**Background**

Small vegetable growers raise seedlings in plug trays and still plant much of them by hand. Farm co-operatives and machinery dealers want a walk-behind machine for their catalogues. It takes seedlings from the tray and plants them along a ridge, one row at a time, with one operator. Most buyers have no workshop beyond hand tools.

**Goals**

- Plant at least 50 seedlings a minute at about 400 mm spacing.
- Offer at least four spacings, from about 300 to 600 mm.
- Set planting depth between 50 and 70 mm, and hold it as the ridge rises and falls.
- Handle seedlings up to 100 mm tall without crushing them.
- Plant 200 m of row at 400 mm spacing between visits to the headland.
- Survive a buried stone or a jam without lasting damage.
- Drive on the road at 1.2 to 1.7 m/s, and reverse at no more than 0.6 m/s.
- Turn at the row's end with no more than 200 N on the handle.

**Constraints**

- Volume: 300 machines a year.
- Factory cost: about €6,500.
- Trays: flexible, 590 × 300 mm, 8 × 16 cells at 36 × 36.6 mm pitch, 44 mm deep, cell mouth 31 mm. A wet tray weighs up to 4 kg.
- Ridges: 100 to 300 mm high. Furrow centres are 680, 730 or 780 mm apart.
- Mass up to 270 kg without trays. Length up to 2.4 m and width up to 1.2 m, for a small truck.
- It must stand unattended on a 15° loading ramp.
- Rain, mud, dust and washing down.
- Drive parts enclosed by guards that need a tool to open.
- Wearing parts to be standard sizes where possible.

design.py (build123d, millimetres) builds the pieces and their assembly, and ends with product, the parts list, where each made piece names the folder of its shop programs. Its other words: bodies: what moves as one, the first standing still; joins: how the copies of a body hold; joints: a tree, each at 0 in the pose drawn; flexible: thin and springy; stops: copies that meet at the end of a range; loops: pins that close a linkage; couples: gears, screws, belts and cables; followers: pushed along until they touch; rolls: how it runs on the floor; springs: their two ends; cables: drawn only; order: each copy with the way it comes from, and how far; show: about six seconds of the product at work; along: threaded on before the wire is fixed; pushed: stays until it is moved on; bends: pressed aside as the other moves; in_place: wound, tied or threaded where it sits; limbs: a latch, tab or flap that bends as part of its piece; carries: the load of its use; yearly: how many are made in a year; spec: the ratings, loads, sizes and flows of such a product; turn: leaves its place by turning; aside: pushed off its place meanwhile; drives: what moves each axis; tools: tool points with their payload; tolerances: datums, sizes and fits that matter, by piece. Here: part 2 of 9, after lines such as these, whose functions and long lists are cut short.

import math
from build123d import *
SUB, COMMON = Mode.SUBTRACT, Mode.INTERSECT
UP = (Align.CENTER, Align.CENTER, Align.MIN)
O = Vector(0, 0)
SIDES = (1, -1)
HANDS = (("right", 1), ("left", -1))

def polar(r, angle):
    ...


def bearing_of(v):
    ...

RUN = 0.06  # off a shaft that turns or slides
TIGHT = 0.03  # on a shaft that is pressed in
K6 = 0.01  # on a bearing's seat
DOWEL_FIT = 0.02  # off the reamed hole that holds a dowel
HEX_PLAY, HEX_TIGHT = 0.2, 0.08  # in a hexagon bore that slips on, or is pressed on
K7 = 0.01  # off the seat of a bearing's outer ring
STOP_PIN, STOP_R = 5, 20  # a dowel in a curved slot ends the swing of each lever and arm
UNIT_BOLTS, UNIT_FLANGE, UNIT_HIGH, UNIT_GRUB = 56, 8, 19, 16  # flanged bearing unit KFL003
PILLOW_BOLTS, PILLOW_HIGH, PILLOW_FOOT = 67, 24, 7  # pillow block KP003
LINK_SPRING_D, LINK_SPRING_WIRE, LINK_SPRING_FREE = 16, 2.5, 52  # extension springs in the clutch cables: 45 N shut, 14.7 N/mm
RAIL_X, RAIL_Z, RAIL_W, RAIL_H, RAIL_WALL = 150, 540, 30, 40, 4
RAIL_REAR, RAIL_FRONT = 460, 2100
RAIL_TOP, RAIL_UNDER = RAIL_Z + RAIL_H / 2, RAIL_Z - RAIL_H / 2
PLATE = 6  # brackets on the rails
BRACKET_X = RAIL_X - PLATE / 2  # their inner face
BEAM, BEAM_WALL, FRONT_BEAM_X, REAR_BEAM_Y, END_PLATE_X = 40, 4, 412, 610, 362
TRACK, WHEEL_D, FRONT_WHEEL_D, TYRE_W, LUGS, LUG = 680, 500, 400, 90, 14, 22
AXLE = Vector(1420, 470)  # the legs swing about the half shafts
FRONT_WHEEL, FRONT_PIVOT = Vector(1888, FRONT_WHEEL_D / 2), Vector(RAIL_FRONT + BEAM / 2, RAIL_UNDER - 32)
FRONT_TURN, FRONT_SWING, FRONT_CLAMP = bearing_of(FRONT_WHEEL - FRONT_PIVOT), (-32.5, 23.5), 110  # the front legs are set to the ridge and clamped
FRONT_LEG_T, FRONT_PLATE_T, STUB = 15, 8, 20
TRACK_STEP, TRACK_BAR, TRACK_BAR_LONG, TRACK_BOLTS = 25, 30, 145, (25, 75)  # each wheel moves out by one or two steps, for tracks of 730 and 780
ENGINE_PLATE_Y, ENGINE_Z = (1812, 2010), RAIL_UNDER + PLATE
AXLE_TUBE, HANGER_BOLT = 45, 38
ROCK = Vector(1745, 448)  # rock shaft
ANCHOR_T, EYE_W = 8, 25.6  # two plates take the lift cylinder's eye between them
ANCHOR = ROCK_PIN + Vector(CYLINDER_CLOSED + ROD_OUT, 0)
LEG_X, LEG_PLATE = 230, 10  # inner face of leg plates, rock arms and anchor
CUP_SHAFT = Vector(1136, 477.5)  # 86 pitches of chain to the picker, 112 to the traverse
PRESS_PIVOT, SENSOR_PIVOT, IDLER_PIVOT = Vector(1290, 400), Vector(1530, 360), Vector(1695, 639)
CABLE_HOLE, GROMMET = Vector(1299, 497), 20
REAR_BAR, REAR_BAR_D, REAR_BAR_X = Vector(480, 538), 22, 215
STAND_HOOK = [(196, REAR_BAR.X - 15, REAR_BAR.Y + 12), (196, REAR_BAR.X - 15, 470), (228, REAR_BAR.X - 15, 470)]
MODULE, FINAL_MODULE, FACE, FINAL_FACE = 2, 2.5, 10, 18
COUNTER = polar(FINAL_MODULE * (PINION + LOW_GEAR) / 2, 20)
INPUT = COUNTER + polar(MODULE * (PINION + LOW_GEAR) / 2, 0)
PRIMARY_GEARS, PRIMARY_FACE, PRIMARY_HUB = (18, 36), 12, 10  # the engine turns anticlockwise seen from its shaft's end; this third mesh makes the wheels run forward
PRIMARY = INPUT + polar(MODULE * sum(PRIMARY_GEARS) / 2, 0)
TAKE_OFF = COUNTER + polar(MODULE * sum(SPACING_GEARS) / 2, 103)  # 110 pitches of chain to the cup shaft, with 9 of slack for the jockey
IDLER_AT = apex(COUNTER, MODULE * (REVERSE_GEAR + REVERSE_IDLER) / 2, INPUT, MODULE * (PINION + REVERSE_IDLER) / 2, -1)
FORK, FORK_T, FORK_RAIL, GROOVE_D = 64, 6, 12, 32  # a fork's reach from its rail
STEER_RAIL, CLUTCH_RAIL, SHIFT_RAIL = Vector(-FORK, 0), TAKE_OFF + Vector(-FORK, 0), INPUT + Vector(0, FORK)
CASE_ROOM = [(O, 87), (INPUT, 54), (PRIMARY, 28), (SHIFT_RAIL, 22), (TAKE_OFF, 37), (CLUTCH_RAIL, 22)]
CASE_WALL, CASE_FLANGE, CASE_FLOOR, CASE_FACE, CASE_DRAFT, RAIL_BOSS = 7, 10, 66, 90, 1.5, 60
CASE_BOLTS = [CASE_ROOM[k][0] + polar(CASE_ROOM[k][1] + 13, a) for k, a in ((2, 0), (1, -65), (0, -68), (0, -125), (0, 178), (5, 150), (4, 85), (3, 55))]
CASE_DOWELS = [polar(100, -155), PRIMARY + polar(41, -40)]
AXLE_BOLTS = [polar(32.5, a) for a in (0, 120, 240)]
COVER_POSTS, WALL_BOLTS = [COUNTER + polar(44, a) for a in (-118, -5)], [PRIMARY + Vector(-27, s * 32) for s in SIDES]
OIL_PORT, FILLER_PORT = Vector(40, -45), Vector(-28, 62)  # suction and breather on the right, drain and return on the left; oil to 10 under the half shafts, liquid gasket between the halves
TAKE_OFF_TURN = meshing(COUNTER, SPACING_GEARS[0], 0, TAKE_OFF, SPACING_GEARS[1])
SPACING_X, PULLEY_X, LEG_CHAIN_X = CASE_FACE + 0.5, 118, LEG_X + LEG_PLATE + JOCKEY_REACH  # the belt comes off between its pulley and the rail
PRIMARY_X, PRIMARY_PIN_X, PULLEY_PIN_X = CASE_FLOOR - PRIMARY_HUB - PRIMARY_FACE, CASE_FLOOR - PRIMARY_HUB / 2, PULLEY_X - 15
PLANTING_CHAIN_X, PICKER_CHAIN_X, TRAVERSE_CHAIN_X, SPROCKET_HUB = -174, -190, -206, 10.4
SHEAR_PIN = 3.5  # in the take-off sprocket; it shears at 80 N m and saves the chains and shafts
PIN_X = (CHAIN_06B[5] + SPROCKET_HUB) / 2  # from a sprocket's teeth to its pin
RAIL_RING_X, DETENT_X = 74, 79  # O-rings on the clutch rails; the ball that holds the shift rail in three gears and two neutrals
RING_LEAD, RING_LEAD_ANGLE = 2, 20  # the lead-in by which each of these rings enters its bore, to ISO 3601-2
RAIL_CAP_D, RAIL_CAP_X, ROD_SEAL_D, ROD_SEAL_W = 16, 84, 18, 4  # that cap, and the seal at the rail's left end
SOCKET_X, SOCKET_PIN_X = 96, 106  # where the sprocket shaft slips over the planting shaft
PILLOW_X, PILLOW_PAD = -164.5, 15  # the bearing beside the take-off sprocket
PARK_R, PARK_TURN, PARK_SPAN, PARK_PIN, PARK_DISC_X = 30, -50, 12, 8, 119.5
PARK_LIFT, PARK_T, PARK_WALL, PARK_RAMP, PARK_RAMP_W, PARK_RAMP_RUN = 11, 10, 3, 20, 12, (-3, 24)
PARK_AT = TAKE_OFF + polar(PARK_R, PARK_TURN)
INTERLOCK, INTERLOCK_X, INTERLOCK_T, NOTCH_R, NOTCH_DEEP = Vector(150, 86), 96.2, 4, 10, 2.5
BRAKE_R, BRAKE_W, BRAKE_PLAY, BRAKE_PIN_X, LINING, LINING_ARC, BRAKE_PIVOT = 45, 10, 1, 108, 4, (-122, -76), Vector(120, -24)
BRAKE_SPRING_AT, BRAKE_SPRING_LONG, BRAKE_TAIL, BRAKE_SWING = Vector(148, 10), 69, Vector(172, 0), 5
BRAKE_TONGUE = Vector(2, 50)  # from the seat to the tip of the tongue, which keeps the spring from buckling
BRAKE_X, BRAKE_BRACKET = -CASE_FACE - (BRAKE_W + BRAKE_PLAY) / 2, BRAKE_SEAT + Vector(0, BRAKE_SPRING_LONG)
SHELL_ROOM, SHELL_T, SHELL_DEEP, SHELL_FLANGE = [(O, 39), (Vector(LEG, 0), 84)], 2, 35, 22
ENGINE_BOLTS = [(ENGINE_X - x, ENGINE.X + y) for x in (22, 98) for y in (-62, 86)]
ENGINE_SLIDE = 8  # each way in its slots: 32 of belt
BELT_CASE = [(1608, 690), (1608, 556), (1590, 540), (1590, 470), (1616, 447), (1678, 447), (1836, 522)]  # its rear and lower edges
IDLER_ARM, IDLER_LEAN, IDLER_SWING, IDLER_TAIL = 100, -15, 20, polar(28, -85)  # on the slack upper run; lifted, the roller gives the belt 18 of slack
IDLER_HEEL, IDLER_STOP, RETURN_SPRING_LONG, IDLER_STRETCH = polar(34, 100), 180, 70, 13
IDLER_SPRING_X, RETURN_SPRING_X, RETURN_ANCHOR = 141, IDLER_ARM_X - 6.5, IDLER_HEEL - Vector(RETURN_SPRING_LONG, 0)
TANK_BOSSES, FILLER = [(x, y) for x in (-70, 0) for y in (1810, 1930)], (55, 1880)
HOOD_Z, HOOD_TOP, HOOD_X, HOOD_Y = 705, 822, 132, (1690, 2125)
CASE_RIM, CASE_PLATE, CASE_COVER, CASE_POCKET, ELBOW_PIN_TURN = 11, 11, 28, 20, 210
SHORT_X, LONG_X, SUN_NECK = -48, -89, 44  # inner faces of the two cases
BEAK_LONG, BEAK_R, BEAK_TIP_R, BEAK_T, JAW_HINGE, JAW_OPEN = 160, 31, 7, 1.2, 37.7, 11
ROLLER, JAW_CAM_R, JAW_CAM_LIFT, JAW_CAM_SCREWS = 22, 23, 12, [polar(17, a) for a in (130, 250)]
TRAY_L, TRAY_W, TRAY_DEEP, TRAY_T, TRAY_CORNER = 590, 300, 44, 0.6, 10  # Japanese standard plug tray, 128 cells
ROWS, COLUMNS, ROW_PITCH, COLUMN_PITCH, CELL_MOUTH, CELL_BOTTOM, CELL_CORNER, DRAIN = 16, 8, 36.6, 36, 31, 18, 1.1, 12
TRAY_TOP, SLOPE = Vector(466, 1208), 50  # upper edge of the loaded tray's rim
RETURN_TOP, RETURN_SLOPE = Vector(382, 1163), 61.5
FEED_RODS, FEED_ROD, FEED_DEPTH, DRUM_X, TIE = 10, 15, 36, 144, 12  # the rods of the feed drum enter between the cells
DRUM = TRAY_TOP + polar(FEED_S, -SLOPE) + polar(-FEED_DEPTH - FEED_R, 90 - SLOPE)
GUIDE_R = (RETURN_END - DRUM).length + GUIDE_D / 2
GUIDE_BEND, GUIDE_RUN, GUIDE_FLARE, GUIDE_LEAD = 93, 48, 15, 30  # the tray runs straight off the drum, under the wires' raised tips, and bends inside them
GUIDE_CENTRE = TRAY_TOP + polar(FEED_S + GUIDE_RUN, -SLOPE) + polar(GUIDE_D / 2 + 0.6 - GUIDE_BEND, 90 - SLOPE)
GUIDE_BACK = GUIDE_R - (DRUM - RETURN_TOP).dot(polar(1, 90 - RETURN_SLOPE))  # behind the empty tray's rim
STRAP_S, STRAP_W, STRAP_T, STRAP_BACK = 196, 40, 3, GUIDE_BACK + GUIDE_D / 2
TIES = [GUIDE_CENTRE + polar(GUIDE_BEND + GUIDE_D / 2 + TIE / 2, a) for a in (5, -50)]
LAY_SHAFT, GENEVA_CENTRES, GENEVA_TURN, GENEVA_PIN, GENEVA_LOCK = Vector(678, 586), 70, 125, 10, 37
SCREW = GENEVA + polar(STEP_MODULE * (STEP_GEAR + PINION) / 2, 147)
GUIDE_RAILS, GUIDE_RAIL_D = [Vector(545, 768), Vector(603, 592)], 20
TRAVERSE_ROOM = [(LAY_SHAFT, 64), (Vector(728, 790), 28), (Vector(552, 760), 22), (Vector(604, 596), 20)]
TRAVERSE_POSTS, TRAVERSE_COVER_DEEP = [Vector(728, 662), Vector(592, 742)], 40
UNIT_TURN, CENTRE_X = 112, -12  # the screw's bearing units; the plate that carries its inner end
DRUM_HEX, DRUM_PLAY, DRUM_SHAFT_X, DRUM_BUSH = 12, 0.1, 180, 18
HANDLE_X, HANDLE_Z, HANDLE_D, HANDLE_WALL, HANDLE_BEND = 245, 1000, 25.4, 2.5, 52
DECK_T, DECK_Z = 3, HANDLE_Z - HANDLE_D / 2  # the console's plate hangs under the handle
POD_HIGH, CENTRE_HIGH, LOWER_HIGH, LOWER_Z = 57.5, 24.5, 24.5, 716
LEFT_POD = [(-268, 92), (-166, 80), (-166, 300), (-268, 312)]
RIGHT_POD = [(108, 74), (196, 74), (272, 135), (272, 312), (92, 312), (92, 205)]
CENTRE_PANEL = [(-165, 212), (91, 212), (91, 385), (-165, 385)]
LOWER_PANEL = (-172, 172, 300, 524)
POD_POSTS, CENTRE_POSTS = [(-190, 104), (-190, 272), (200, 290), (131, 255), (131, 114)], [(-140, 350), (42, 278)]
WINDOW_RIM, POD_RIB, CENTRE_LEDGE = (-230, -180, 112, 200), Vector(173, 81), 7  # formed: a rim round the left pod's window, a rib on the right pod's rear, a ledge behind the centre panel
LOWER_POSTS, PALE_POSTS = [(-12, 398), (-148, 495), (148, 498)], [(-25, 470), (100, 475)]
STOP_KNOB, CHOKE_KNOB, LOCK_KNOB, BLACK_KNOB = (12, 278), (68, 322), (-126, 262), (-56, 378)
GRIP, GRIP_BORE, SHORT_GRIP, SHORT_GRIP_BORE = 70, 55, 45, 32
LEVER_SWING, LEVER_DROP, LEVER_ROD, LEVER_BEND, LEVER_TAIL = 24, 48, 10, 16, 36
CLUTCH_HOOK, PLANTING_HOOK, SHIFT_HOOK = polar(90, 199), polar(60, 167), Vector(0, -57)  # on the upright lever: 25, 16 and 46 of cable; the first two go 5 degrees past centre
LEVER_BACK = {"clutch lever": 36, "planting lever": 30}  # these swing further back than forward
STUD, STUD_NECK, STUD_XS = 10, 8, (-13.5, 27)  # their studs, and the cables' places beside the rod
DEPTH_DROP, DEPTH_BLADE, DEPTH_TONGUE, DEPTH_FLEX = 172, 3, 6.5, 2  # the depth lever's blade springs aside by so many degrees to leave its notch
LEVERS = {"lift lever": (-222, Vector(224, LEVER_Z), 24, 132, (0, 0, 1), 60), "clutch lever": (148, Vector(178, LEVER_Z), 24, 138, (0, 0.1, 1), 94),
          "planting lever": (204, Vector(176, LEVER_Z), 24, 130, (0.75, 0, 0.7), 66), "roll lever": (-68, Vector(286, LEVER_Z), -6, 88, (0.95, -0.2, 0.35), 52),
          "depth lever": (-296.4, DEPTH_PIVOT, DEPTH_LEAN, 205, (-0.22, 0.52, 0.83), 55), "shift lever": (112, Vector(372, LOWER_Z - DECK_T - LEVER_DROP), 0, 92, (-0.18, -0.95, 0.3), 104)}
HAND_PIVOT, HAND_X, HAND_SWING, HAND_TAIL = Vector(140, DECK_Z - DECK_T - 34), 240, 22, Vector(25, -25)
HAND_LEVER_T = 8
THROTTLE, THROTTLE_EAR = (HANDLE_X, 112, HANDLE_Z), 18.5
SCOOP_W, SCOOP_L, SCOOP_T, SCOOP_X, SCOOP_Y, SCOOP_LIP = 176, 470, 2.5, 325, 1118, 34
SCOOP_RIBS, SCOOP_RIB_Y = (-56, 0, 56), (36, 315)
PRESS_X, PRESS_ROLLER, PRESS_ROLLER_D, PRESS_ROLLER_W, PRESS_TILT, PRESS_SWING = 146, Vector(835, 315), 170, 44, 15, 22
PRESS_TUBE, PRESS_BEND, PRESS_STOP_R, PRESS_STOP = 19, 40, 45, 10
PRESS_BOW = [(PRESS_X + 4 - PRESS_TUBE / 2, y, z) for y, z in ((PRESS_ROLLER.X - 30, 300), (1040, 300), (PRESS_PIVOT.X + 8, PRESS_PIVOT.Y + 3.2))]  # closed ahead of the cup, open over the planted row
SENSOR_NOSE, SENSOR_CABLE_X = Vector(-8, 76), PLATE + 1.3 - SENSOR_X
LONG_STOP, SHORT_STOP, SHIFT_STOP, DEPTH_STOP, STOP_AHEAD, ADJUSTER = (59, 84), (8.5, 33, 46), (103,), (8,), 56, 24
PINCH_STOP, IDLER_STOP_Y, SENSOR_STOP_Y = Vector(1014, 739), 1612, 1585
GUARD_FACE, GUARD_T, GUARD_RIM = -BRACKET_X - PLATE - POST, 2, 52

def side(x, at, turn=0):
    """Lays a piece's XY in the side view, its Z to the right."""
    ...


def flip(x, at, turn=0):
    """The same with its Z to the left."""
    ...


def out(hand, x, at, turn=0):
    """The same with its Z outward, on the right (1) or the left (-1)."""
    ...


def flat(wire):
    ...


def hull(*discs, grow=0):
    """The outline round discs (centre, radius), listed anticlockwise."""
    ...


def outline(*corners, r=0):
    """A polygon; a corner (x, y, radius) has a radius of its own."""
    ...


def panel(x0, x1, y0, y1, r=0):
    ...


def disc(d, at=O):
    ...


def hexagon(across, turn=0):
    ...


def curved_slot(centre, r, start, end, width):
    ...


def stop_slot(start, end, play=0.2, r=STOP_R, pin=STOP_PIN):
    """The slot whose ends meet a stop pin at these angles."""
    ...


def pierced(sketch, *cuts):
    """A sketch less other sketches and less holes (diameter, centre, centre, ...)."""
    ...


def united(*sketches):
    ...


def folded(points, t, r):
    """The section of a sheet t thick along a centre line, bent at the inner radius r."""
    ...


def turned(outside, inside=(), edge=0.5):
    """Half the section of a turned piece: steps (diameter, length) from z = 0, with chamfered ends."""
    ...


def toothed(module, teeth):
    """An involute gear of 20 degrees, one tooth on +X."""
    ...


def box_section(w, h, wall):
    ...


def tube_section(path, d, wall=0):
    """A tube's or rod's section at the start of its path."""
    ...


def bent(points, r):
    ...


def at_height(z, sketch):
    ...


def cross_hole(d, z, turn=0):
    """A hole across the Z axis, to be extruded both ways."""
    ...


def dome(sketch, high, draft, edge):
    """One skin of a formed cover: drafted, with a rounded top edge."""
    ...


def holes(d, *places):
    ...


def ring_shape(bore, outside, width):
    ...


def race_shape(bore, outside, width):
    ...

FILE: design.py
def case_bosses(hand):
    """Centre and diameter of each boss on the outside of a gearbox half."""
    both = [(O, 82), (COUNTER, 52), (INPUT, 52), (PRIMARY, 50), (TAKE_OFF, 52 if hand > 0 else 59), (STEER_RAIL, 24), (SHIFT_RAIL, 24), (OIL_PORT, 22), (FILLER_PORT, 22)]
    return both + ([(p, 16) for p in COVER_POSTS + WALL_BOLTS] if hand > 0 else [(CLUTCH_RAIL, 24), (IDLER_AT, 32), (BRAKE_PIVOT, 24), (INTERLOCK, 18)])


def case_seats(hand):
    """Centre, bearing diameter and width, seal diameter."""
    return [(O, 47, 14, 35), (COUNTER, 40, 12, 30), (INPUT, 40, 12, 30), (PRIMARY, 40, 12, 30), (TAKE_OFF, 40, 12, 30) if hand > 0 else (TAKE_OFF, 47, 14, 35)]


def case_rails(hand):
    return [STEER_RAIL, SHIFT_RAIL] + [CLUTCH_RAIL] * (hand < 0)


def ringed_rails(hand):
    """The rails that an O-ring seals."""
    return [STEER_RAIL] + [CLUTCH_RAIL] * (hand < 0)


def case_hollow(hand, stock=0):
    """The room inside a gearbox half, round the bosses of the forks' rails."""
    with BuildPart() as hollow:
        add(dome(hull(*CASE_ROOM), CASE_FLOOR + 1, CASE_DRAFT, 4))
        if stock:
            extrude(hull(*CASE_ROOM), -stock)
        for at in case_rails(hand):
            extrude(at_height(CASE_FLOOR + 2, disc(24, at)), RAIL_BOSS - CASE_FLOOR - 2 - stock, taper=2, mode=SUB)
    return hollow.part


def case_casting(hand, stock=0):
    """A gearbox half as cast, open at z = 0, with stock on the faces that are machined."""
    with BuildPart() as casting:
        add(dome(hull(*CASE_ROOM, grow=CASE_WALL), CASE_FLOOR + 1 + CASE_WALL, CASE_DRAFT, 9))
        extrude(at_height(-stock, hull(*CASE_ROOM, grow=21 + stock * math.tan(math.radians(CASE_DRAFT)))), CASE_FLANGE + stock, taper=CASE_DRAFT)
        for at, d in case_bosses(hand):
            extrude(at_height(CASE_FLOOR + 2, disc(d + 1.5, at)), CASE_FACE - CASE_FLOOR - 2 + stock, taper=2)
        add(case_hollow(hand, stock), mode=SUB)
    return casting.part


def case_half(hand):
    mouth = FORK_RAIL / 2 + RING_LEAD * math.tan(math.radians(RING_LEAD_ANGLE))
    with BuildPart() as half:
        add(case_casting(hand))
        for at, outside, width, seal in case_seats(hand):
            extrude(at_height(CASE_FLOOR, disc(outside - K7, at)), width, mode=SUB)
            extrude(disc(seal, at), CASE_FACE, mode=SUB)
        for d, places in ((FORK_RAIL, case_rails(hand) + [IDLER_AT] * (hand < 0)), (6.6 if hand > 0 else 6, CASE_BOLTS), (6, CASE_DOWELS), (10, [OIL_PORT, FILLER_PORT])):
            extrude([disc(d, p).face() for p in places], CASE_FACE, mode=SUB)
        with Locations([(p.X, p.Y, RAIL_BOSS) for p in ringed_rails(hand)]):
            Cone(mouth, FORK_RAIL / 2, RING_LEAD, align=UP, mode=SUB)
        for d, places in ((8, AXLE_BOLTS + [BRAKE_PIVOT] * (hand < 0)), *([(5, COVER_POSTS), (6, WALL_BOLTS)] if hand > 0 else [(6, [INTERLOCK])])):
            extrude([at_height(CASE_FACE, disc(d, p)).face() for p in places], -19, mode=SUB)
        if hand > 0:
            extrude(cross_hole(8, DETENT_X, 90).moved(Pos(SHIFT_RAIL)), 16, mode=SUB)
            extrude(at_height(RAIL_CAP_X, disc(RAIL_CAP_D, SHIFT_RAIL)), CASE_FACE, mode=SUB)
        else:
            extrude(at_height(RAIL_BOSS, disc(ROD_SEAL_D, SHIFT_RAIL)), ROD_SEAL_W + 0.2, mode=SUB)
    return half.part


def gear_shape(module, teeth, face, hub, hub_length, bore, pin=0):
    """Teeth from z = 0, then the hub; bore is a sketch."""
    with BuildPart() as gear:
        extrude(toothed(module, teeth), face)
        extrude(disc(hub), face + hub_length)
        extrude(bore, face + hub_length, mode=SUB)
        if pin:
            extrude(cross_hole(pin, face + hub_length / 2), hub, both=True, mode=SUB)
    return gear.part


def hex_shaft(across, start, steps, pins=(), inside=()):
    """A shaft from hexagon bar, from z = start; a step without a diameter stays hexagonal. pins: (diameter, z)."""
    with BuildPart() as shaft:
        revolve(turned([(d or 1.2 * across, length) for d, length in steps], inside).moved(Pos(0, 0, start)), Axis.Z)
        extrude(at_height(start, hexagon(across)), sum(step[1] for step in steps), mode=COMMON)
        for d, z in pins:
            extrude(cross_hole(d, z), across, both=True, mode=SUB)
    return shaft.part


def shell_skin(t):
    """What lies under the leg shell's inner (0) or outer face."""
    with BuildPart() as skin:
        extrude(at_height(-5, hull(*SHELL_ROOM, grow=SHELL_FLANGE + 12 - t)), 5 + t)
        extrude(hull(*SHELL_ROOM, grow=t), SHELL_DEEP - SHELL_T + t, taper=3)
        fillet(skin.faces().sort_by(Axis.Z)[-1].edges(), 5 + t)
        fillet(skin.faces().filter_by(Axis.Z).sort_by(Axis.Z)[1].inner_wires()[0].edges(), 6 - t)
    return skin.part


def pulley_section(pitch, bore, hub, hub_length, web):
    """A 40 degree groove for section A about z = 0; the hub points to -Z."""
    r = pitch / 2
    rim = [(r - 14, -8), (r + 3.3, -8), (r + 3.3, -6.5), (r - 8.7, -2.15), (r - 8.7, 2.15), (r + 3.3, 6.5), (r + 3.3, 8), (r - 14, 8)]
    inner = [(r - 14, web), (hub / 2, web), (hub / 2, 8)] if web < 8 else []
    return Plane.XZ * outline((bore / 2, -hub_length), (hub / 2, -hub_length), (hub / 2, -web), *([(r - 14, -web)] if inner else []), *rim, *inner, (bore / 2, 8))


def piston_rod(stroke, closed):
    eye = Vector(closed, 0)
    with BuildPart() as rod:
        extrude(Plane.YZ.offset(42) * disc(39.9), 132 - stroke)
        extrude(Plane.YZ.offset(42) * disc(25), closed - 64)
        extrude(pierced(united(disc(40, eye), panel(eye.X - 24, eye.X, -16, 16)), (20.2, eye)), 12.5, both=True)
    return rod.part


def hood_cuts():
    """Filler, screws and vents."""
    return united(*holes(62, FILLER), *holes(7, *TANK_BOSSES), *[hull((Vector(-80, y), 5), (Vector(80, y), 5)) for y in (1990, 2012, 2034)])


def hood_skin(t):
    rear, front = HOOD_Y
    return dome(outline((t - HOOD_X + 14, rear + t, 50 - t), (HOOD_X - 14 - t, rear + t, 50 - t), (HOOD_X - t, front - t, 70 - t), (t - HOOD_X, front - t, 70 - t)), HOOD_TOP - HOOD_Z - t, 5, 28 - t)


def spacing_gear_cover_cuts():
    return united(*holes(5.5, *COVER_POSTS))


def spacing_cover_skin(t):
    return dome(hull((COUNTER, 55), (TAKE_OFF, 88), grow=-t), 18.5 - t, 3, 5 - t)


def cam_outline(base, lift, law, roller_at, way):
    """A disc cam whose roller stands at roller_at degrees when drawn; law: start and end of the rise, start and end of the fall."""
    a, b, c, d = [roller_at + way * t for t in law]
    ramp = lambda start, end, r0, r1: Edge.make_spline([polar(r0 + (r1 - r0) * (1 - math.cos(math.pi * k / 4)) / 2, start + (end - start) * k / 4) for k in range(5)], [polar(1, start + 90 * way), polar(1, end + 90 * way)])
    dwell = lambda start, end, r: Edge.make_three_point_arc(*[polar(r, t) for t in (start, (start + end) / 2, end)])
    return flat(Wire([ramp(a, b, base, base + lift), dwell(b, c, base + lift), ramp(c, d, base + lift, base), dwell(d, a + 360 * way, base)]))


def case_cover(room, screws, sun_hole, seal, bearing_at):
    """Open at z = 0; packed with grease and shut with liquid gasket."""
    with BuildPart() as cover:
        extrude(pierced(hull(*room, grow=CASE_RIM), (4.5, *screws), (sun_hole, O)), CASE_COVER)
        extrude(hull(*room), CASE_POCKET, mode=SUB)
        extrude(disc(24 - K7, bearing_at), CASE_POCKET + 5.5, mode=SUB)  # seat of a bearing 6802
        extrude(disc(seal), CASE_POCKET + 5.5, mode=SUB)  # seat of the seal on the sun's neck
        extrude([at_height(CASE_COVER - 8, disc(8, p)).face() for p in screws], 8, mode=SUB)
    return cover.part


def beak_cone(t):
    """The outer (0) or inner face of both jaws, from 3 above the hinges down."""
    with BuildPart() as cone:
        revolve(Plane.XZ * outline((0, 3), (BEAK_R - t, 3), (BEAK_TIP_R - t, -BEAK_LONG), (0, -BEAK_LONG)), Axis.Z)
    return cone.part


def on_slope(s, h):
    """A point s down the loaded tray and h above its rim."""
    return TRAY_TOP + polar(s, -SLOPE) + polar(h, 90 - SLOPE)


def on_return(s, back):
    """A point s down the empty tray and so far behind its rim."""
    return RETURN_TOP + polar(s, -RETURN_SLOPE) - polar(back, 90 - RETURN_SLOPE)


def tray_frame(top, slope):
    """X across, Y down the slope, Z forward and up."""
    return Pos(0, top.X, top.Y) * Rot(-slope, 0, 0)


def cell_skin(t):
    """The outer (0) or inner face of a cell, square with its corners cut."""
    mouth, bottom = CELL_MOUTH / 2 + TRAY_T - t, CELL_BOTTOM / 2 - t
    with BuildPart() as skin:
        for turn, k in ((0, 1), (90, 1), (45, CELL_CORNER), (135, CELL_CORNER)):
            flank = outline((-k * bottom, t - TRAY_DEEP), (k * bottom, t - TRAY_DEEP), (k * mouth, -TRAY_T), (-k * mouth, -TRAY_T))
            extrude((Plane.XZ * flank).rotate(Axis.Z, turn), CELL_MOUTH, both=True, mode=COMMON if turn else Mode.ADD)
    return skin.part


def hoop_points(half, top, bottom):
    return [(-half, bottom, 0), (-half, top, 0), (half, top, 0), (half, bottom, 0)]


def guide_wire_path():
    """The raised tip, the bend that turns the tray, the sweep under the drum and the rise behind it."""
    first, last = 90 - SLOPE - GUIDE_FLARE, -90 - RETURN_SLOPE
    between = bearing_of(GUIDE_CENTRE - DRUM) - math.degrees(math.acos((GUIDE_R - GUIDE_BEND) / (GUIDE_CENTRE - DRUM).length))
    bend = [GUIDE_CENTRE + polar(GUIDE_BEND, a) for a in (first, (first + between) / 2, between)]
    under = [DRUM + polar(GUIDE_R, a) for a in (between, (between + last) / 2, last)]
    return Wire([Edge.make_line(bend[0] + polar(GUIDE_LEAD, first + 90), bend[0]), Edge.make_three_point_arc(*bend), Edge.make_line(bend[2], under[0]),
                 Edge.make_three_point_arc(*under), Edge.make_line(under[2], on_return(STRAP_S - STRAP_W / 2, GUIDE_BACK))])


def side_plate_sketch(*corner):
    """Common to both sides of the carriage, but for the lower front corner."""
    shape = outline(on_slope(70, -8), on_slope(470, 12), on_slope(592, 12), TIES[0] + polar(14, 25), TIES[0] + polar(16, -30), TIES[1] + polar(16, -35), TIES[1] + polar(15, -115), (700, 634, 20), *corner, (583, 572, 18),
                    (560, 660, 30), (518, 765, 25), on_return(300, STRAP_BACK), (*tuple(on_return(STRAP_S - STRAP_W / 2, STRAP_BACK))[:2], 1), on_slope(70, -44), r=4)
    window = outline(on_slope(230, -62), on_slope(440, -62), on_return(440, -25), on_return(260, -25), r=12)
    return pierced(shape, window, (DRUM_BUSH, DRUM), (36.2, SCREW), (30.2, *GUIDE_RAILS), (TIE + 0.2, *TIES))


def end_plate_bolts():
    return [c + polar(s * UNIT_BOLTS / 2, a) for c, a in ((SCREW, UNIT_TURN), (LAY_SHAFT, 45)) for s in SIDES]


def traverse_cover_cuts():
    return united(*holes(5.5, *[(-p.X, p.Y) for p in TRAVERSE_POSTS]))


def traverse_cover_skin(t):
    return dome(hull(*[(Vector(-c.X, c.Y), r) for c, r in TRAVERSE_ROOM[::-1]], grow=5 - t), TRAVERSE_COVER_DEEP - t, 4, 8 - t)


def lever_points(name):
    """The rod of a lever, about its pivot."""
    _, _, lean, rise, way, length = LEVERS[name]
    foot = DEPTH_DROP - 45 if name == "depth lever" else 27
    along = Vector(0, math.sin(math.radians(lean)), math.cos(math.radians(lean)))
    return [tuple(along * foot), tuple(along * rise), tuple(along * rise + Vector(way).normalized() * length)]


def lever_rod(name):
    path = bent(lever_points(name), LEVER_BEND)
    with BuildPart() as rod:
        sweep(tube_section(path, LEVER_ROD), path)
    return rod.part


def lever_back(name):
    return LEVER_BACK.get(name, LEVER_SWING)


def lever_heel(back, top):
    """The outline round a lever's pivot and stop slot, up to the disc top."""
    return hull((Vector(0, -STOP_R - 3), 9), (polar(STOP_R + 1, LEVER_SWING - 90), 9), top, (polar(STOP_R + 1, -90 - back), 9))


def lever_plate_shape(tail, hole=5, back=LEVER_SWING):
    """The rod is welded along its upper arm."""
    shape = united(lever_heel(back, (Vector(0, 40), 6)), hull((O, 12), (tail, hole / 2 + 4.5)))
    with BuildPart() as plate:
        extrude(pierced(shape, (8, O), (hole, tail), stop_slot(-90 - back, -90 + LEVER_SWING)), 5)
    return plate.part


def stud_shape(reach, *beyond):
    """Pressed into a plate up to its collar at z = 0; its neck lies reach before the plate."""
    with BuildPart() as stud:
        revolve(turned([(STUD, 2.5), (STUD_NECK, 3), (12, reach - 1.5), (STUD + TIGHT, 6), *beyond]).moved(Pos(0, 0, -reach - 4)), Axis.Z)
    return stud.part


def link_spring_shape(length):
    """Along X, so long inside its loops; the first hangs on a neck about the origin."""
    r = (LINK_SPRING_D - LINK_SPRING_WIRE) / 2
    near = r - (LINK_SPRING_WIRE + STUD_NECK) / 2
    far = near + length - 2 * r + LINK_SPRING_WIRE
    with BuildPart() as spring:
        extrude(Plane.YZ.offset(near + r - 1.7) * pierced(disc(LINK_SPRING_D), (2 * r - LINK_SPRING_WIRE, O)), far - near - 2 * r + 3.4)
        with Locations((near, 0), (far, 0)):
            Torus(r, LINK_SPRING_WIRE / 2 - 0.05)
    return spring.part


def lever_hook(name, hook):
    """A point of the upright lever, as the lever stands."""
    return LEVERS[name][1] + hook.rotate(Axis.Z, -LEVERS[name][2])


def lever_at(name):
    x, pivot = LEVERS[name][:2]
    return Pos(x, pivot.X, pivot.Y)


def grip_at(name, bore):
    way = Vector(LEVERS[name][4]).normalized()
    return lever_at(name) * Plane(Vector(lever_points(name)[-1]) - way * bore, z_dir=way).location


def lever_lug_at(name, x=0, offset=O):
    """The lug stands on the rod's right; x counts from its face."""
    return side(LEVERS[name][0] + LEVER_ROD / 2 + (DEPTH_BLADE if name == "depth lever" else 5) + 0.1 + x, LEVERS[name][1] + offset)


def gate(name, z, spare, behind=0):
    """The slot that a lever sweeps at the height z; behind: more at its rear, to let the lever's tail through."""
    x, pivot = LEVERS[name][:2]
    rear, front = [(z - pivot.Y) * math.tan(math.radians(swing)) for swing in (lever_back(name), LEVER_SWING)]
    return hull((Vector(x + 2.5, pivot.X - rear - min(spare, 4) - behind), 9), (Vector(x + 2.5, pivot.X + front + spare), 9))


def cover_outline(corners, r, t):
    """A convex outline, drawn in by t."""
    points = [Vector(p) for p in corners]
    ways = [(b - a).normalized() for a, b in zip(points, points[1:] + points[:1])]
    return outline(*[p + (u + v).rotate(Axis.Z, 90) * (t / (1 + u.dot(v))) for p, u, v in zip(points, ways[-1:] + ways, ways)], r=r - t)


def left_pod_cuts():
    window = outline((-222, 120, 8), (-186, 120, 8), (-186, 192, 8), (-222, 192, 8), (-222, 163), (-203, 163), (-203, 153), (-222, 153), r=4)
    handle, notch = panel(-HANDLE_X - 40, 14.5 - HANDLE_X, 60, 114, 10), panel(-206, -180, 60, 96, 10)
    return united(gate("lift lever", DECK_Z + POD_HIGH, 2), window, handle, notch, *holes(5.5, *POD_POSTS[:2]))


def left_pod_skin(t):
    x0, x1, y0, y1 = WINDOW_RIM
    with BuildPart() as skin:
        add(dome(cover_outline(LEFT_POD, 20, t), POD_HIGH - t, 5, 9 - t))
        add(dome(at_height(POD_HIGH - 4, panel(x0 + t, x1 - t, y0 + t, y1 - t, 15 - t)), 7.5 - t, 10, 3.5 - t))
    return skin.part


def clutch_gate():
    return gate("clutch lever", DECK_Z + POD_HIGH, 11, -5)


def right_pod_cuts():
    windows, throttle = [panel(168, 206, 134, 234, 4), panel(168, 208, 244, 264, 4)], panel(219, 290, 60, 140, 10)
    return united(clutch_gate(), gate("planting lever", DECK_Z + POD_HIGH, 1), *windows, throttle, *holes(5.5, *POD_POSTS[2:]))


def right_pod_skin(t):
    with BuildPart() as skin:
        add(dome(cover_outline(RIGHT_POD, 16, t), POD_HIGH - t, 5, 7 - t))
        add(dome(disc(20 - 2 * t, POD_RIB), 44 - t, 5, 5 - t))
    return skin.part


def centre_panel_cuts():
    window = outline((-95, 246), (-56, 246), (-56, 330), (-110, 330), (-110, 300), (-95, 296), r=6)
    return united(window, *holes(22.3, STOP_KNOB), *holes(12.2, CHOKE_KNOB, LOCK_KNOB), *holes(5.5, *CENTRE_POSTS))


def centre_panel_skin(t):
    (left, rear), (right, _) = CENTRE_PANEL[:2]
    with BuildPart() as skin:
        add(dome(cover_outline(CENTRE_PANEL, 14, t), CENTRE_HIGH - t, 6, 9 - t))
        add(dome(panel(left + 6 + t, right - 6 - t, rear - CENTRE_LEDGE + t, rear + 30, 10 - t), 13 - t, 6, 4 - t))
    return skin.part


def lower_panel_cuts():
    return united(gate("shift lever", LOWER_Z + LOWER_HIGH, 1), panel(84, 156, 372, 420, 16), *holes(5.5, *LOWER_POSTS, *PALE_POSTS, BLACK_KNOB))


def lower_panel_skin(t):
    x0, x1, y0, y1 = LOWER_PANEL
    return dome(cover_outline([(x0, y0), (x1, y0), (x1, y1), (x0, y1)], 26, t), LOWER_HIGH - t, 6, 8 - t)


def scoop_section(t):
    """All that lies under the scoop plate's lower (0) or upper face."""
    rise = Vector(SCOOP_L + SCOOP_LIP + 40, SCOOP_LIP * 0.7 + 28)
    with BuildPart() as under:
        extrude(Plane.YZ * outline((-40, -30), (rise.X, -30), (rise.X, rise.Y + t * 1.22), (SCOOP_L - 0.32 * t, t, 12 - t), (-40, t)), SCOOP_W, both=True)
        for x in SCOOP_RIBS:
            extrude(at_height(t - 1, panel(x - 9.4 - 0.4 * t, x + 9.4 + 0.4 * t, SCOOP_RIB_Y[0] - 0.4 * t, SCOOP_RIB_Y[1] + 0.4 * t, 7)), 7, taper=35)
    return under.part


def throttle_saddle(hole):
    with BuildPart() as saddle:
        extrude(Plane.XZ * pierced(united(disc(33), panel(-THROTTLE_EAR - 4, THROTTLE_EAR + 4, 0, 8)), (HANDLE_D, O), panel(-30, 30, -20, 0.5)), 8, both=True)
        extrude([disc(hole, Vector(s * THROTTLE_EAR, 0)).face() for s in SIDES], 9, mode=SUB)
    return saddle.part


def press_bow_points():
    return PRESS_BOW + [(-x, y, z) for x, y, z in PRESS_BOW[::-1]]


def press_stub_at(s):
    """From the bow inward and upward, so that the rollers lean apart."""
    return Pos(s * PRESS_BOW[0][0], PRESS_ROLLER.X, PRESS_BOW[1][2]) * Rot(0, -s * (90 - PRESS_TILT), 0) * Pos(0, 0, PRESS_TUBE / 2)


def cable_stop_shape(places, foot):
    """It stands on y = 0; the sheath comes from +Z."""
    with BuildPart() as stop:
        extrude(at_height(-PLATE / 2, pierced(outline((-foot / 2, 0), (foot / 2, 0), (8, places[-1] + 9, 6), (-8, places[-1] + 9, 6), r=0.5), (6, *[(0, y) for y in places]))), PLATE)
    return stop.part


def cable_stops():
    """The foot of each cable's stop, and the hole that it uses."""
    hanging = lambda x, y, z: Pos(x, y, z) * Rot(-90, 0, 0)
    before = lambda name, x, ahead=STOP_AHEAD: hanging(LEVERS[name][0] + x, LEVERS[name][1].X + ahead, LEVERS[name][1].Y + LEVER_DROP)
    return {"lift lever": (before("lift lever", 3.8, 44), LONG_STOP[1]), "roll lever": (before("roll lever", 3.8), LONG_STOP[1]),
            "depth lever": (Plane(lever_lug_at("depth lever", 0, Vector(STOP_AHEAD + 4, -LEVER_TAIL)).position, x_dir=(0, 0, -1), z_dir=(0, 1, 0)).location, DEPTH_STOP[0]),
            **{f"{hand} hand lever": (hanging(s * (HAND_X + HAND_LEVER_T + 1.3), HAND_PIVOT.X + STOP_AHEAD, DECK_Z - DECK_T), LONG_STOP[0]) for hand, s in HANDS},
            "sensor arm": (hanging(SENSOR_CABLE_X, SENSOR_STOP_Y, RAIL_UNDER), LONG_STOP[1]),
            "shift lever": (before("shift lever", 3.8), SHIFT_STOP[0]),
            "clutch lever": (before("clutch lever", STUD_XS[0], 150), SHORT_STOP[2]), "planting lever": (before("planting lever", STUD_XS[0], 190), SHORT_STOP[0]),
            "idler arm": (Pos(IDLER_SPRING_X, IDLER_STOP_Y, RAIL_TOP) * Rot(90, 0, 0), SHORT_STOP[2]),
            **{f"{hand} fork": (out(s, RAIL_X - 9, Vector(AXLE.X - FORK - 8, RAIL_UNDER), 90 + 90 * s), SHORT_STOP[2]) for hand, s in HANDS},
            "planting fork": (flip(8 - RAIL_X, Vector(AXLE.X + CLUTCH_RAIL.X, RAIL_TOP), 180), SHORT_STOP[2]), "shift fork": (flip(-RAIL_X - 12, Vector(AXLE.X + SHIFT_RAIL.X, RAIL_TOP), 180), SHORT_STOP[0]),
            "pinch lever": (Plane((-BRACKET_X, PINCH_STOP.X, PINCH_STOP.Y), x_dir=(0, 0, -1), z_dir=(0, -1, 0)).location, SHORT_STOP[1]),
            "brake cable": (before("clutch lever", STUD_XS[1], 150), SHORT_STOP[2]), "brake": (Pos(BRAKE_X, BRAKE_BRACKET.X, BRAKE_BRACKET.Y + PLATE / 2), BRAKE_TAIL.X - BRAKE_SPRING_AT.X)}


def stops_with(places):
    return [foot for foot, hole in cable_stops().values() if hole in places]


def toward_stop(name, hook):
    """The direction from a hook to its cable's stop."""
    foot, hole = cable_stops()[name]
    at = (foot * Pos(0, hole)).position
    return bearing_of(Vector(at.Y, at.Z) - hook)


def link_springs():
    """Where the two clutch cables' springs hang, and their lengths."""
    idler, planting = IDLER_PIVOT + IDLER_TAIL, lever_hook("planting lever", PLANTING_HOOK)
    return {"idler spring": (side(IDLER_SPRING_X, idler, toward_stop("idler arm", idler)), LINK_SPRING_FREE + IDLER_STRETCH),
            "planting spring": (side(LEVERS["planting lever"][0] + STUD_XS[0], planting, toward_stop("planting lever", planting)), LINK_SPRING_FREE)}


def guard_shape(corners, rims, *cuts):
    """A sheet through corners listed anticlockwise; rims: the depth of the rim that is folded up on the edge after a corner."""
    with BuildPart() as guard:
        extrude(pierced(outline(*corners, r=1), *cuts), GUARD_T)
        for k, deep in rims.items():
            rim = folded([(-1, GUARD_T / 2), (1.5 * GUARD_T + 1, GUARD_T / 2), (1.5 * GUARD_T + 1, deep)], GUARD_T, GUARD_T)
            a, b = Vector(corners[k]), Vector(corners[(k + 1) % len(corners)])
            way = (b - a).normalized()
            extrude(Plane(b - way * 1.5, x_dir=way.rotate(Axis.Z, -90), z_dir=-way) * rim, (b - a).length - 3)
    return guard.part


def turned_over(corners):
    """Corners of the side view, for a sheet that is laid with flip(); listed clockwise, they come out anticlockwise."""
    return [(y, -z, *radius) for y, z, *radius in corners]


def set_screw_shape(d, length):
    with BuildPart() as screw:
        revolve(turned([(d, length)], edge=0.08 * d).moved(Pos(0, 0, -length)), Axis.Z)
        extrude(hexagon(d / 2), -0.4 * length, mode=SUB)
    return screw.part


def grommet_shape(plate):
    """The plate lies from z = 0."""
    with BuildPart() as grommet:
        revolve(turned([(GROMMET + 3, 2), (GROMMET, plate), (GROMMET + 3, 2)], [(GROMMET - 7, plate + 4)]).moved(Pos(0, 0, -2)), Axis.Z)
    return grommet.part


def plug_shape(d, wall):
    """Its head stands on z = 0; the ribbed shank is drawn smooth"""
    with BuildPart() as plug:
        revolve(turned([(d - 2 * wall + 0.1, 10), (d, 2.5)], [(d - 2 * wall - 3, 10)]).moved(Pos(0, 0, -10)), Axis.Z)
    return plug.part

def standoff_shape(length):
    with BuildPart() as standoff:
        extrude(hexagon(8), length)
        extrude(disc(5), -8)
        extrude(at_height(length, disc(5)), -11, mode=SUB)
    return standoff.part


def make_shoulder_screw():
    with BuildPart() as screw:
        revolve(turned([(6, 6), (7.96, 10.2), (13, 5.5)]).moved(Pos(0, 0, -6)), Axis.Z)
        extrude(at_height(12.4, hexagon(4)), 4, mode=SUB)
    return screw.part


def make_track_roller():
    with BuildPart() as roller:
        revolve(turned([(6, 6), (12, 1), (ROLLER, 7)]).moved(Pos(0, 0, -6)), Axis.Z)
        extrude(at_height(5, hexagon(4)), 4, mode=SUB)
    return roller.part


def make_bearing_unit_housing():
    ears = Vector(UNIT_BOLTS / 2, 0), Vector(-UNIT_BOLTS / 2, 0)
    with BuildPart() as housing:
        extrude(pierced(hull((ears[0], 7.5), (O, 23), (ears[1], 7.5), (O, 23)), (7, *ears)), UNIT_FLANGE)
        extrude(disc(41), 13)
        Hole(12.5)
    return housing.part


def make_bearing_unit_ring():
    with BuildPart() as ring:
        revolve(turned([(24.9, UNIT_HIGH - 1)], [(17, UNIT_HIGH - 1)]).moved(Pos(0, 0, 1)), Axis.Z)
        extrude(cross_hole(4, UNIT_GRUB, 90), 13, mode=SUB)
    return ring.part


def make_pillow_block_housing():
    with BuildPart() as housing:
        extrude(pierced(united(disc(44), panel(-16, 16, -PILLOW_HIGH, 0), panel(-42.5, 42.5, -PILLOW_HIGH, PILLOW_FOOT - PILLOW_HIGH)), (25, O)), 13.5)
        extrude([(Plane.XZ * disc(7, Vector(s * PILLOW_BOLTS / 2, 7))).face() for s in SIDES], PILLOW_HIGH, mode=SUB)
    return housing.part


def make_pillow_pad():
    """About the take-off's axis."""
    with BuildPart() as pad:
        extrude(panel(-43, 43, RAIL_TOP - AXLE.Y - TAKE_OFF.Y, -PILLOW_HIGH, 1), PILLOW_PAD)
        extrude([(Plane.XZ * disc(6, Vector(s * PILLOW_BOLTS / 2, PILLOW_PAD / 2))).face() for s in SIDES], 2 * PILLOW_HIGH, mode=SUB)
    return pad.part


def make_grip():
    with BuildPart() as grip:
        revolve(Plane.XZ * outline((4.8, 0), (7, 0), (9.5, 14, 20), (11, 52), (11, GRIP, 6), (0, GRIP), (0, GRIP_BORE), (4.8, GRIP_BORE)), Axis.Z)
        for z in (52, 56, 60):
            extrude(at_height(z, pierced(disc(24), (20.4, O))), 1.2, mode=SUB)  # finger rings
    return grip.part


def make_short_grip():
    with BuildPart() as grip:
        revolve(Plane.XZ * outline((4.8, 0), (7.5, 0), (10, 14, 12), (10.5, SHORT_GRIP, 5), (0, SHORT_GRIP), (0, SHORT_GRIP_BORE), (4.8, SHORT_GRIP_BORE)), Axis.Z)
    return grip.part


def make_anchor_pin():
    with BuildPart() as pin:
        revolve(turned([(26, 4), (20 + TIGHT, ANCHOR_T), (19.9, EYE_W + ANCHOR_T + 0.3), (19, 1.3), (19.9, 3)]).moved(Pos(0, 0, -4)), Axis.Z)
    return pin.part


def make_frame_rail():
    with BuildPart() as rail:
        extrude(box_section(RAIL_W, RAIL_H, RAIL_WALL), RAIL_FRONT - RAIL_REAR)
        extrude(Plane.YZ * disc(REAR_BAR_D + 0.2, Vector(RAIL_Z - REAR_BAR.Y, REAR_BAR.X - RAIL_REAR)), RAIL_W, both=True, mode=SUB)
    return rail.part


def make_front_beam():
    with BuildPart() as beam:
        extrude(box_section(BEAM, BEAM, BEAM_WALL), FRONT_BEAM_X - 5, both=True)
        extrude([cross_hole(10.5, s * (FRONT_BEAM_X - x), 90).face() for s in SIDES for x in TRACK_BOLTS], BEAM, mode=SUB)
    return beam.part


def make_track_bar():
    """Carries a front leg plate and slides in the front beam; two bolts draw it up against the beam's top wall."""
    with BuildPart() as bar:
        extrude(panel(-TRACK_BAR / 2, TRACK_BAR / 2, -TRACK_BAR / 2, TRACK_BAR / 2, 2), TRACK_BAR_LONG)
        extrude([cross_hole(10, TRACK_BOLTS[0] + k * TRACK_STEP, 90).face() for k in range(5)], TRACK_BAR, both=True, mode=SUB)
    return bar.part


def make_cross_tube():
    with BuildPart() as tube:
        extrude(box_section(BEAM, BEAM, BEAM_WALL), 2 * RAIL_X - RAIL_W)
    return tube.part


def make_outrigger():
    with BuildPart() as tube:
        extrude(box_section(BEAM, BEAM, BEAM_WALL), END_PLATE_X - RAIL_X - RAIL_W / 2)
    return tube.part


def make_front_leg():
    foot = Vector((FRONT_WHEEL - FRONT_PIVOT).length, 0)
    with BuildPart() as leg:
        extrude(pierced(hull((O, 22), (foot, 19)), (10, O, (FRONT_CLAMP, 0)), (STUB + 0.2, foot)), FRONT_LEG_T)
    return leg.part


def make_front_leg_plate():
    """Welded on the track bar's end; the leg's clamp bolt runs in its slot."""
    top = RAIL_TOP - FRONT_PIVOT.Y
    shape = outline((BEAM / 2, top, 4), (-BEAM / 2, top, 4), (-132, -28, 20), (-102, -108, 60), (-18, -132, 20), (BEAM / 2, -14, 20))
    with BuildPart() as plate:
        extrude(pierced(shape, (10.3, O), stop_slot(*[FRONT_TURN + a for a in FRONT_SWING], 0.25, FRONT_CLAMP, 10)), FRONT_PLATE_T)
    return plate.part


def make_stub_axle():
    with BuildPart() as axle:
        revolve(turned([(STUB, FRONT_LEG_T + 3), (27, FRONT_BEAM_X - FRONT_LEG_T - TRACK / 2 - 35), (STUB - RUN, 70.3), (19, 1.3), (STUB - RUN, 3)]), Axis.Z)
    return axle.part


def make_rear_bar():
    with BuildPart() as bar:
        extrude(pierced(disc(REAR_BAR_D), (REAR_BAR_D - 4, O)), 2 * REAR_BAR_X)
    return bar.part


def make_bar_collar():
    return ring_shape(REAR_BAR_D + 0.2, 36, 8)


def make_stand_hook():
    path = bent(STAND_HOOK, 12)
    with BuildPart() as hook:
        sweep(tube_section(path, 8), path)
    return hook.part


def make_engine_plate():
    (rear, front), half, floor = ENGINE_PLATE_Y, RAIL_X - RAIL_W / 2, BELT_CASE[-1][0] + 2
    slots = [hull((Vector(x, y - ENGINE_SLIDE), 4.25), (Vector(x, y + ENGINE_SLIDE), 4.25)) for x, y in ENGINE_BOLTS]
    with BuildPart() as plate:
        extrude(pierced(outline((-half, rear), (CASE_FACE - 2, rear), (CASE_FACE - 2, floor), (half, floor), (half, front), (-half, front), r=1), *slots, (90, (-70, 1910))), PLATE)  # cut back for the belt's case
    return plate.part


def make_gearbox_stay():
    nose = AXLE + CASE_BOLTS[0]
    with BuildPart() as stay:
        extrude(pierced(outline((nose.X - 6, nose.Y - 14), (1850, nose.Y - 20), (1850, RAIL_UNDER), (nose.X - 6, RAIL_UNDER), r=2)), PLATE)
        extrude(disc(6.6, nose), PLATE, mode=SUB)
    return stay.part


def make_axle_hanger():
    top, gap = RAIL_UNDER - AXLE.Y, AXLE_TUBE / 2 + 0.5
    with BuildPart() as hanger:
        extrude(pierced(outline((-54, -20, 8), (54, -20, 8), (75, top), (-75, top), r=1), hull((O, gap), (Vector(0, -50), gap)), (10, (HANGER_BOLT, 0), (-HANGER_BOLT, 0))), LEG_PLATE)
    return hanger.part


def make_rock_shaft_hanger():
    top = RAIL_UNDER - ROCK.Y
    with BuildPart() as hanger:
        extrude(pierced(outline((-30, -30, 24), (30, -30, 24), (60, top), (-60, top), r=1), (34, O)), 20)
    return hanger.part


def make_cylinder_anchor():
    back, low, high = RAIL_FRONT - ANCHOR.X, RAIL_UNDER + 3 - ANCHOR.Y, RAIL_TOP - ANCHOR.Y
    with BuildPart() as anchor:
        extrude(pierced(outline((-22, low, 20), (back, low), (back, high), (back + BEAM - 4, high), (back + BEAM - 4, high + 10, 4), (-22, 28, 20)), (20, O)), ANCHOR_T)
    return anchor.part


def make_leg_stop():
    """Lift and levelling together would swing the right wheel into the rack or the front wheel; its leg meets this first."""
    with BuildPart() as stop:
        extrude(panel(RAIL_X - 10, LEG_X + LEG_PLATE, -30, 30, 4), 20)
    return stop.part


def make_cup_hanger():
    top = RAIL_UNDER - CUP_SHAFT.Y
    with BuildPart() as hanger:
        extrude(pierced(outline((-38, -40, 30), (38, -40, 30), (62, top), (-62, top), r=1), (58.2, O)), PLATE)
    return hanger.part


def make_cup_boss():
    with BuildPart() as boss:
        revolve(turned([(58, 30)], [(SUN_NECK + 0.05, 30)]), Axis.Z)
        for turn in (45, -45):
            extrude(cross_hole(8, 8, turn), 30, mode=SUB)  # set screws, to time the cup
    return boss.part


def make_press_arm_lug():
    top = RAIL_UNDER - PRESS_PIVOT.Y
    with BuildPart() as lug:
        extrude(pierced(outline((-14, -14, 12), (14, -14, 12), (32, top), (-32, top), r=1), (8, O), (PRESS_STOP - DOWEL_FIT, (0, PRESS_STOP_R)), (GROMMET, CABLE_HOLE - PRESS_PIVOT)), PLATE)  # a steering cable passes the large hole
    return lug.part


def make_sensor_lug():
    top = RAIL_UNDER - SENSOR_PIVOT.Y
    with BuildPart() as lug:
        extrude(pierced(outline((-14, -14, 12), (14, -14, 12), (22, top), (-22, top), r=1), (6, O), (STOP_PIN - DOWEL_FIT, (0, STOP_R))), PLATE)
    return lug.part


def make_idler_lug():
    """It stands on the rail ahead of the arm's tail and reaches back to the return spring."""
    low, anchor = RAIL_TOP - IDLER_PIVOT.Y, RETURN_ANCHOR
    shape = outline((26, low), (66, low), (44, 10, 24), (anchor.X - 8, anchor.Y + 12, 6), (anchor.X - 8, anchor.Y - 10, 6), (-26, -12, 8), (26, -12, 10), r=1)
    with BuildPart() as lug:
        extrude(pierced(shape, (6, O), (STOP_PIN - DOWEL_FIT, polar(STOP_R, IDLER_STOP), anchor)), PLATE)
    return lug.part


def make_link_pin():
    with BuildPart() as pin:
        revolve(turned([(30, 19), (19.9, 25.4), (19, 1.3), (19.9, 3)]).moved(Pos(0, 0, -4.5)), Axis.Z)
    return pin.part


def make_front_tyre():
    r, w = FRONT_WHEEL_D / 2, TYRE_W / 2
    with BuildPart() as tyre:
        revolve(Plane.XZ * outline((110, -30), (150, -w - 3, 30), (r, 5 - w, 26), (r, w - 5, 26), (150, w + 3, 30), (110, 30)), Axis.Z)
        for z in (-14, -2, 10):
            extrude(at_height(z, pierced(disc(2 * r + 2), (2 * r - 8, O))), 4, mode=SUB)  # ribs of the tread
    return tyre.part


def make_front_rim():
    half = [(STUB / 2, 35), (22, 35), (22, 10), (50, 3), (95, 3), (105, 33), (110, 33)]
    with BuildPart() as rim:
        revolve(Plane.XZ * outline(*half, *[(r, -z) for r, z in half[::-1]]), Axis.Z)
    return rim.part


def make_sprocket_shaft():
    return hex_shaft(30, SOCKET_X, [(28, PARK_DISC_X - SOCKET_X), (None, PARK_T), (17, 14 - PLANTING_CHAIN_X - PARK_DISC_X - PARK_T)], [(5, SOCKET_PIN_X), (SHEAR_PIN, PIN_X - PLANTING_CHAIN_X)], [(20.03, 21)])


def park_ramp():
    """The plane of the park disc's ramp: from the top of the slot's wall, X climbs along a chord of the pin's circle."""
    wall = PARK_TURN - TAKE_OFF_TURN + PARK_SPAN + math.degrees((PARK_PIN + 1) / 2 / PARK_R)
    climb = polar(1, PARK_RAMP)
    along = polar(1, wall + 90 + math.degrees(math.asin((PARK_T - PARK_WALL) * climb.X / climb.Y / 2 / PARK_R)))
    return Plane(polar(PARK_R, wall) + Vector(0, 0, PARK_WALL), x_dir=along * climb.X + Vector(0, 0, climb.Y), z_dir=Vector(0, 0, climb.X) - along * climb.Y)


def park_blank():
    turn = PARK_TURN - TAKE_OFF_TURN
    with BuildPart() as blank:
        extrude(pierced(disc(2 * PARK_R + 22), hexagon(30 - HEX_TIGHT), curved_slot(O, PARK_R, turn - PARK_SPAN, turn + PARK_SPAN, PARK_PIN + 1)), PARK_T)
    return blank.part


def make_park_disc():
    with BuildPart() as plate:
        add(park_blank())
        extrude(park_ramp() * hull(*[(Vector(x, 0), PARK_RAMP_W / 2) for x in PARK_RAMP_RUN]), 2 * PARK_T, mode=SUB)
    return plate.part


def make_park_fork():
    """Clamped on the planting rail's end, astride the sprocket shaft; it carries the park pin."""
    shaft, pin = Vector(FORK, 0), PARK_AT - CLUTCH_RAIL
    shape = outline((-10, -10, 8), (FORK - 10, pin.Y - 10, 10), (pin.X + 10, pin.Y - 10, 8), (pin.X + 10, 0), (FORK + 8, 0), (FORK + 8, 24), (FORK - 20, 24, 10), (-10, 10, 8), r=2)
    with BuildPart() as fork:
        extrude(pierced(shape, hull((shaft, 14.3), (shaft * 2, 14.3)), (8.2, O), (PARK_PIN - DOWEL_FIT, pin)), PLATE)
    return fork.part


def make_interlock_pawl():
    """Its tail's weight lifts its nose into the shift rail's notch."""
    nose, tail = SHIFT_RAIL - INTERLOCK - Vector(0, FORK_RAIL / 2 - NOTCH_DEEP + 0.25), PARK_AT - INTERLOCK + polar(PARK_PIN / 2 + 8.6, -113)
    with BuildPart() as pawl:
        extrude(pierced(united(hull((tail, 8), (O, 10)), panel(0, nose.X + 7, -4, nose.Y, 1.5)), (8, O)), INTERLOCK_T)
    return pawl.part


def make_brake_drum():
    with BuildPart() as drum:
        revolve(turned([(2 * BRAKE_R, BRAKE_W + 1), (28, 13)], [(17.02, BRAKE_W + 14)]).moved(Pos(0, 0, CASE_FACE + 0.5)), Axis.Z)
        extrude(cross_hole(5, BRAKE_PIN_X), 15, both=True, mode=SUB)
    return drum.part


def brake_sector(inner, outer, spare=0):
    """A piece of a ring about the drum, seen from the brake arm's pivot."""
    centre, (start, end) = COUNTER - BRAKE_PIVOT, LINING_ARC
    a, b = [[centre + polar(r, t) for t in (start - spare, (start + end) / 2, end + spare)] for r in (inner, outer)]
    return flat(Wire([Edge.make_three_point_arc(*a), Edge.make_line(a[2], b[2]), Edge.make_three_point_arc(*b[::-1]), Edge.make_line(b[0], a[0])]))


def make_brake_arm():
    """The spring sits over the tongue on its back."""
    seat, tip, end = BRAKE_SPRING_AT, BRAKE_SPRING_AT + BRAKE_TONGUE, BRAKE_TAIL.X + 9
    shape = outline((-56, 24), (-62, 6, 6), (-10, -17, 30), (end, -8, 6), (end, seat.Y, 6), (seat.X + 5, seat.Y), (tip.X + 3, tip.Y, 2), (tip.X - 3, tip.Y, 2), (seat.X - 5, seat.Y), (12, seat.Y, 6), (-20, 24), r=0.5)
    with BuildPart() as arm:
        extrude(pierced(shape, (2 * (BRAKE_R + LINING), COUNTER - BRAKE_PIVOT), (12, O), (5, BRAKE_TAIL)), BRAKE_W)
    return arm.part


def make_brake_lining():
    with BuildPart() as lining:
        extrude(brake_sector(BRAKE_R, BRAKE_R + LINING), BRAKE_W)
    return lining.part


def make_brake_bracket():
    """On the left rail: the seat of the brake's spring and the stop of its cable."""
    root, cable = RAIL_W / 2 - RAIL_X - BRAKE_X, BRAKE_TAIL.X - BRAKE_SPRING_AT.X
    with BuildPart() as bracket:
        extrude(pierced(outline((root, -20), (14, -14, 10), (14, cable + 10, 8), (root, cable + 16), r=1), (8, O), (6, (0, cable))), PLATE / 2, both=True)
    return bracket.part


def make_brake_spring():
    return ring_shape(16, 22, BRAKE_SPRING_LONG)


def make_brake_sleeve():
    return race_shape(8.2, 12 - RUN, BRAKE_W + BRAKE_PLAY)


def make_gearbox_right_half():
    with BuildPart() as half:
        add(case_half(1))
    return half.part


def make_gearbox_left_half():
    with BuildPart() as half:
        add(mirror(case_half(-1), Plane.XZ, mode=Mode.PRIVATE))
    return half.part


def make_primary_shaft():
    with BuildPart() as shaft:
        revolve(turned([(17 + K6, 13), (21, CASE_FLOOR + PRIMARY_X), (17 + K6, PULLEY_X + 8 - PRIMARY_X)]).moved(Pos(0, 0, -CASE_FLOOR - 13)), Axis.Z)
        for z in (PRIMARY_PIN_X, PULLEY_PIN_X):
            extrude(cross_hole(5, z), 10, both=True, mode=SUB)
    return shaft.part


def make_primary_pinion():
    return gear_shape(MODULE, PRIMARY_GEARS[0], PRIMARY_FACE, 24, PRIMARY_HUB, disc(17.02), 5)


def make_primary_gear():
    return gear_shape(MODULE, PRIMARY_GEARS[1], PRIMARY_FACE, 24, PRIMARY_HUB, disc(17.02), 5)
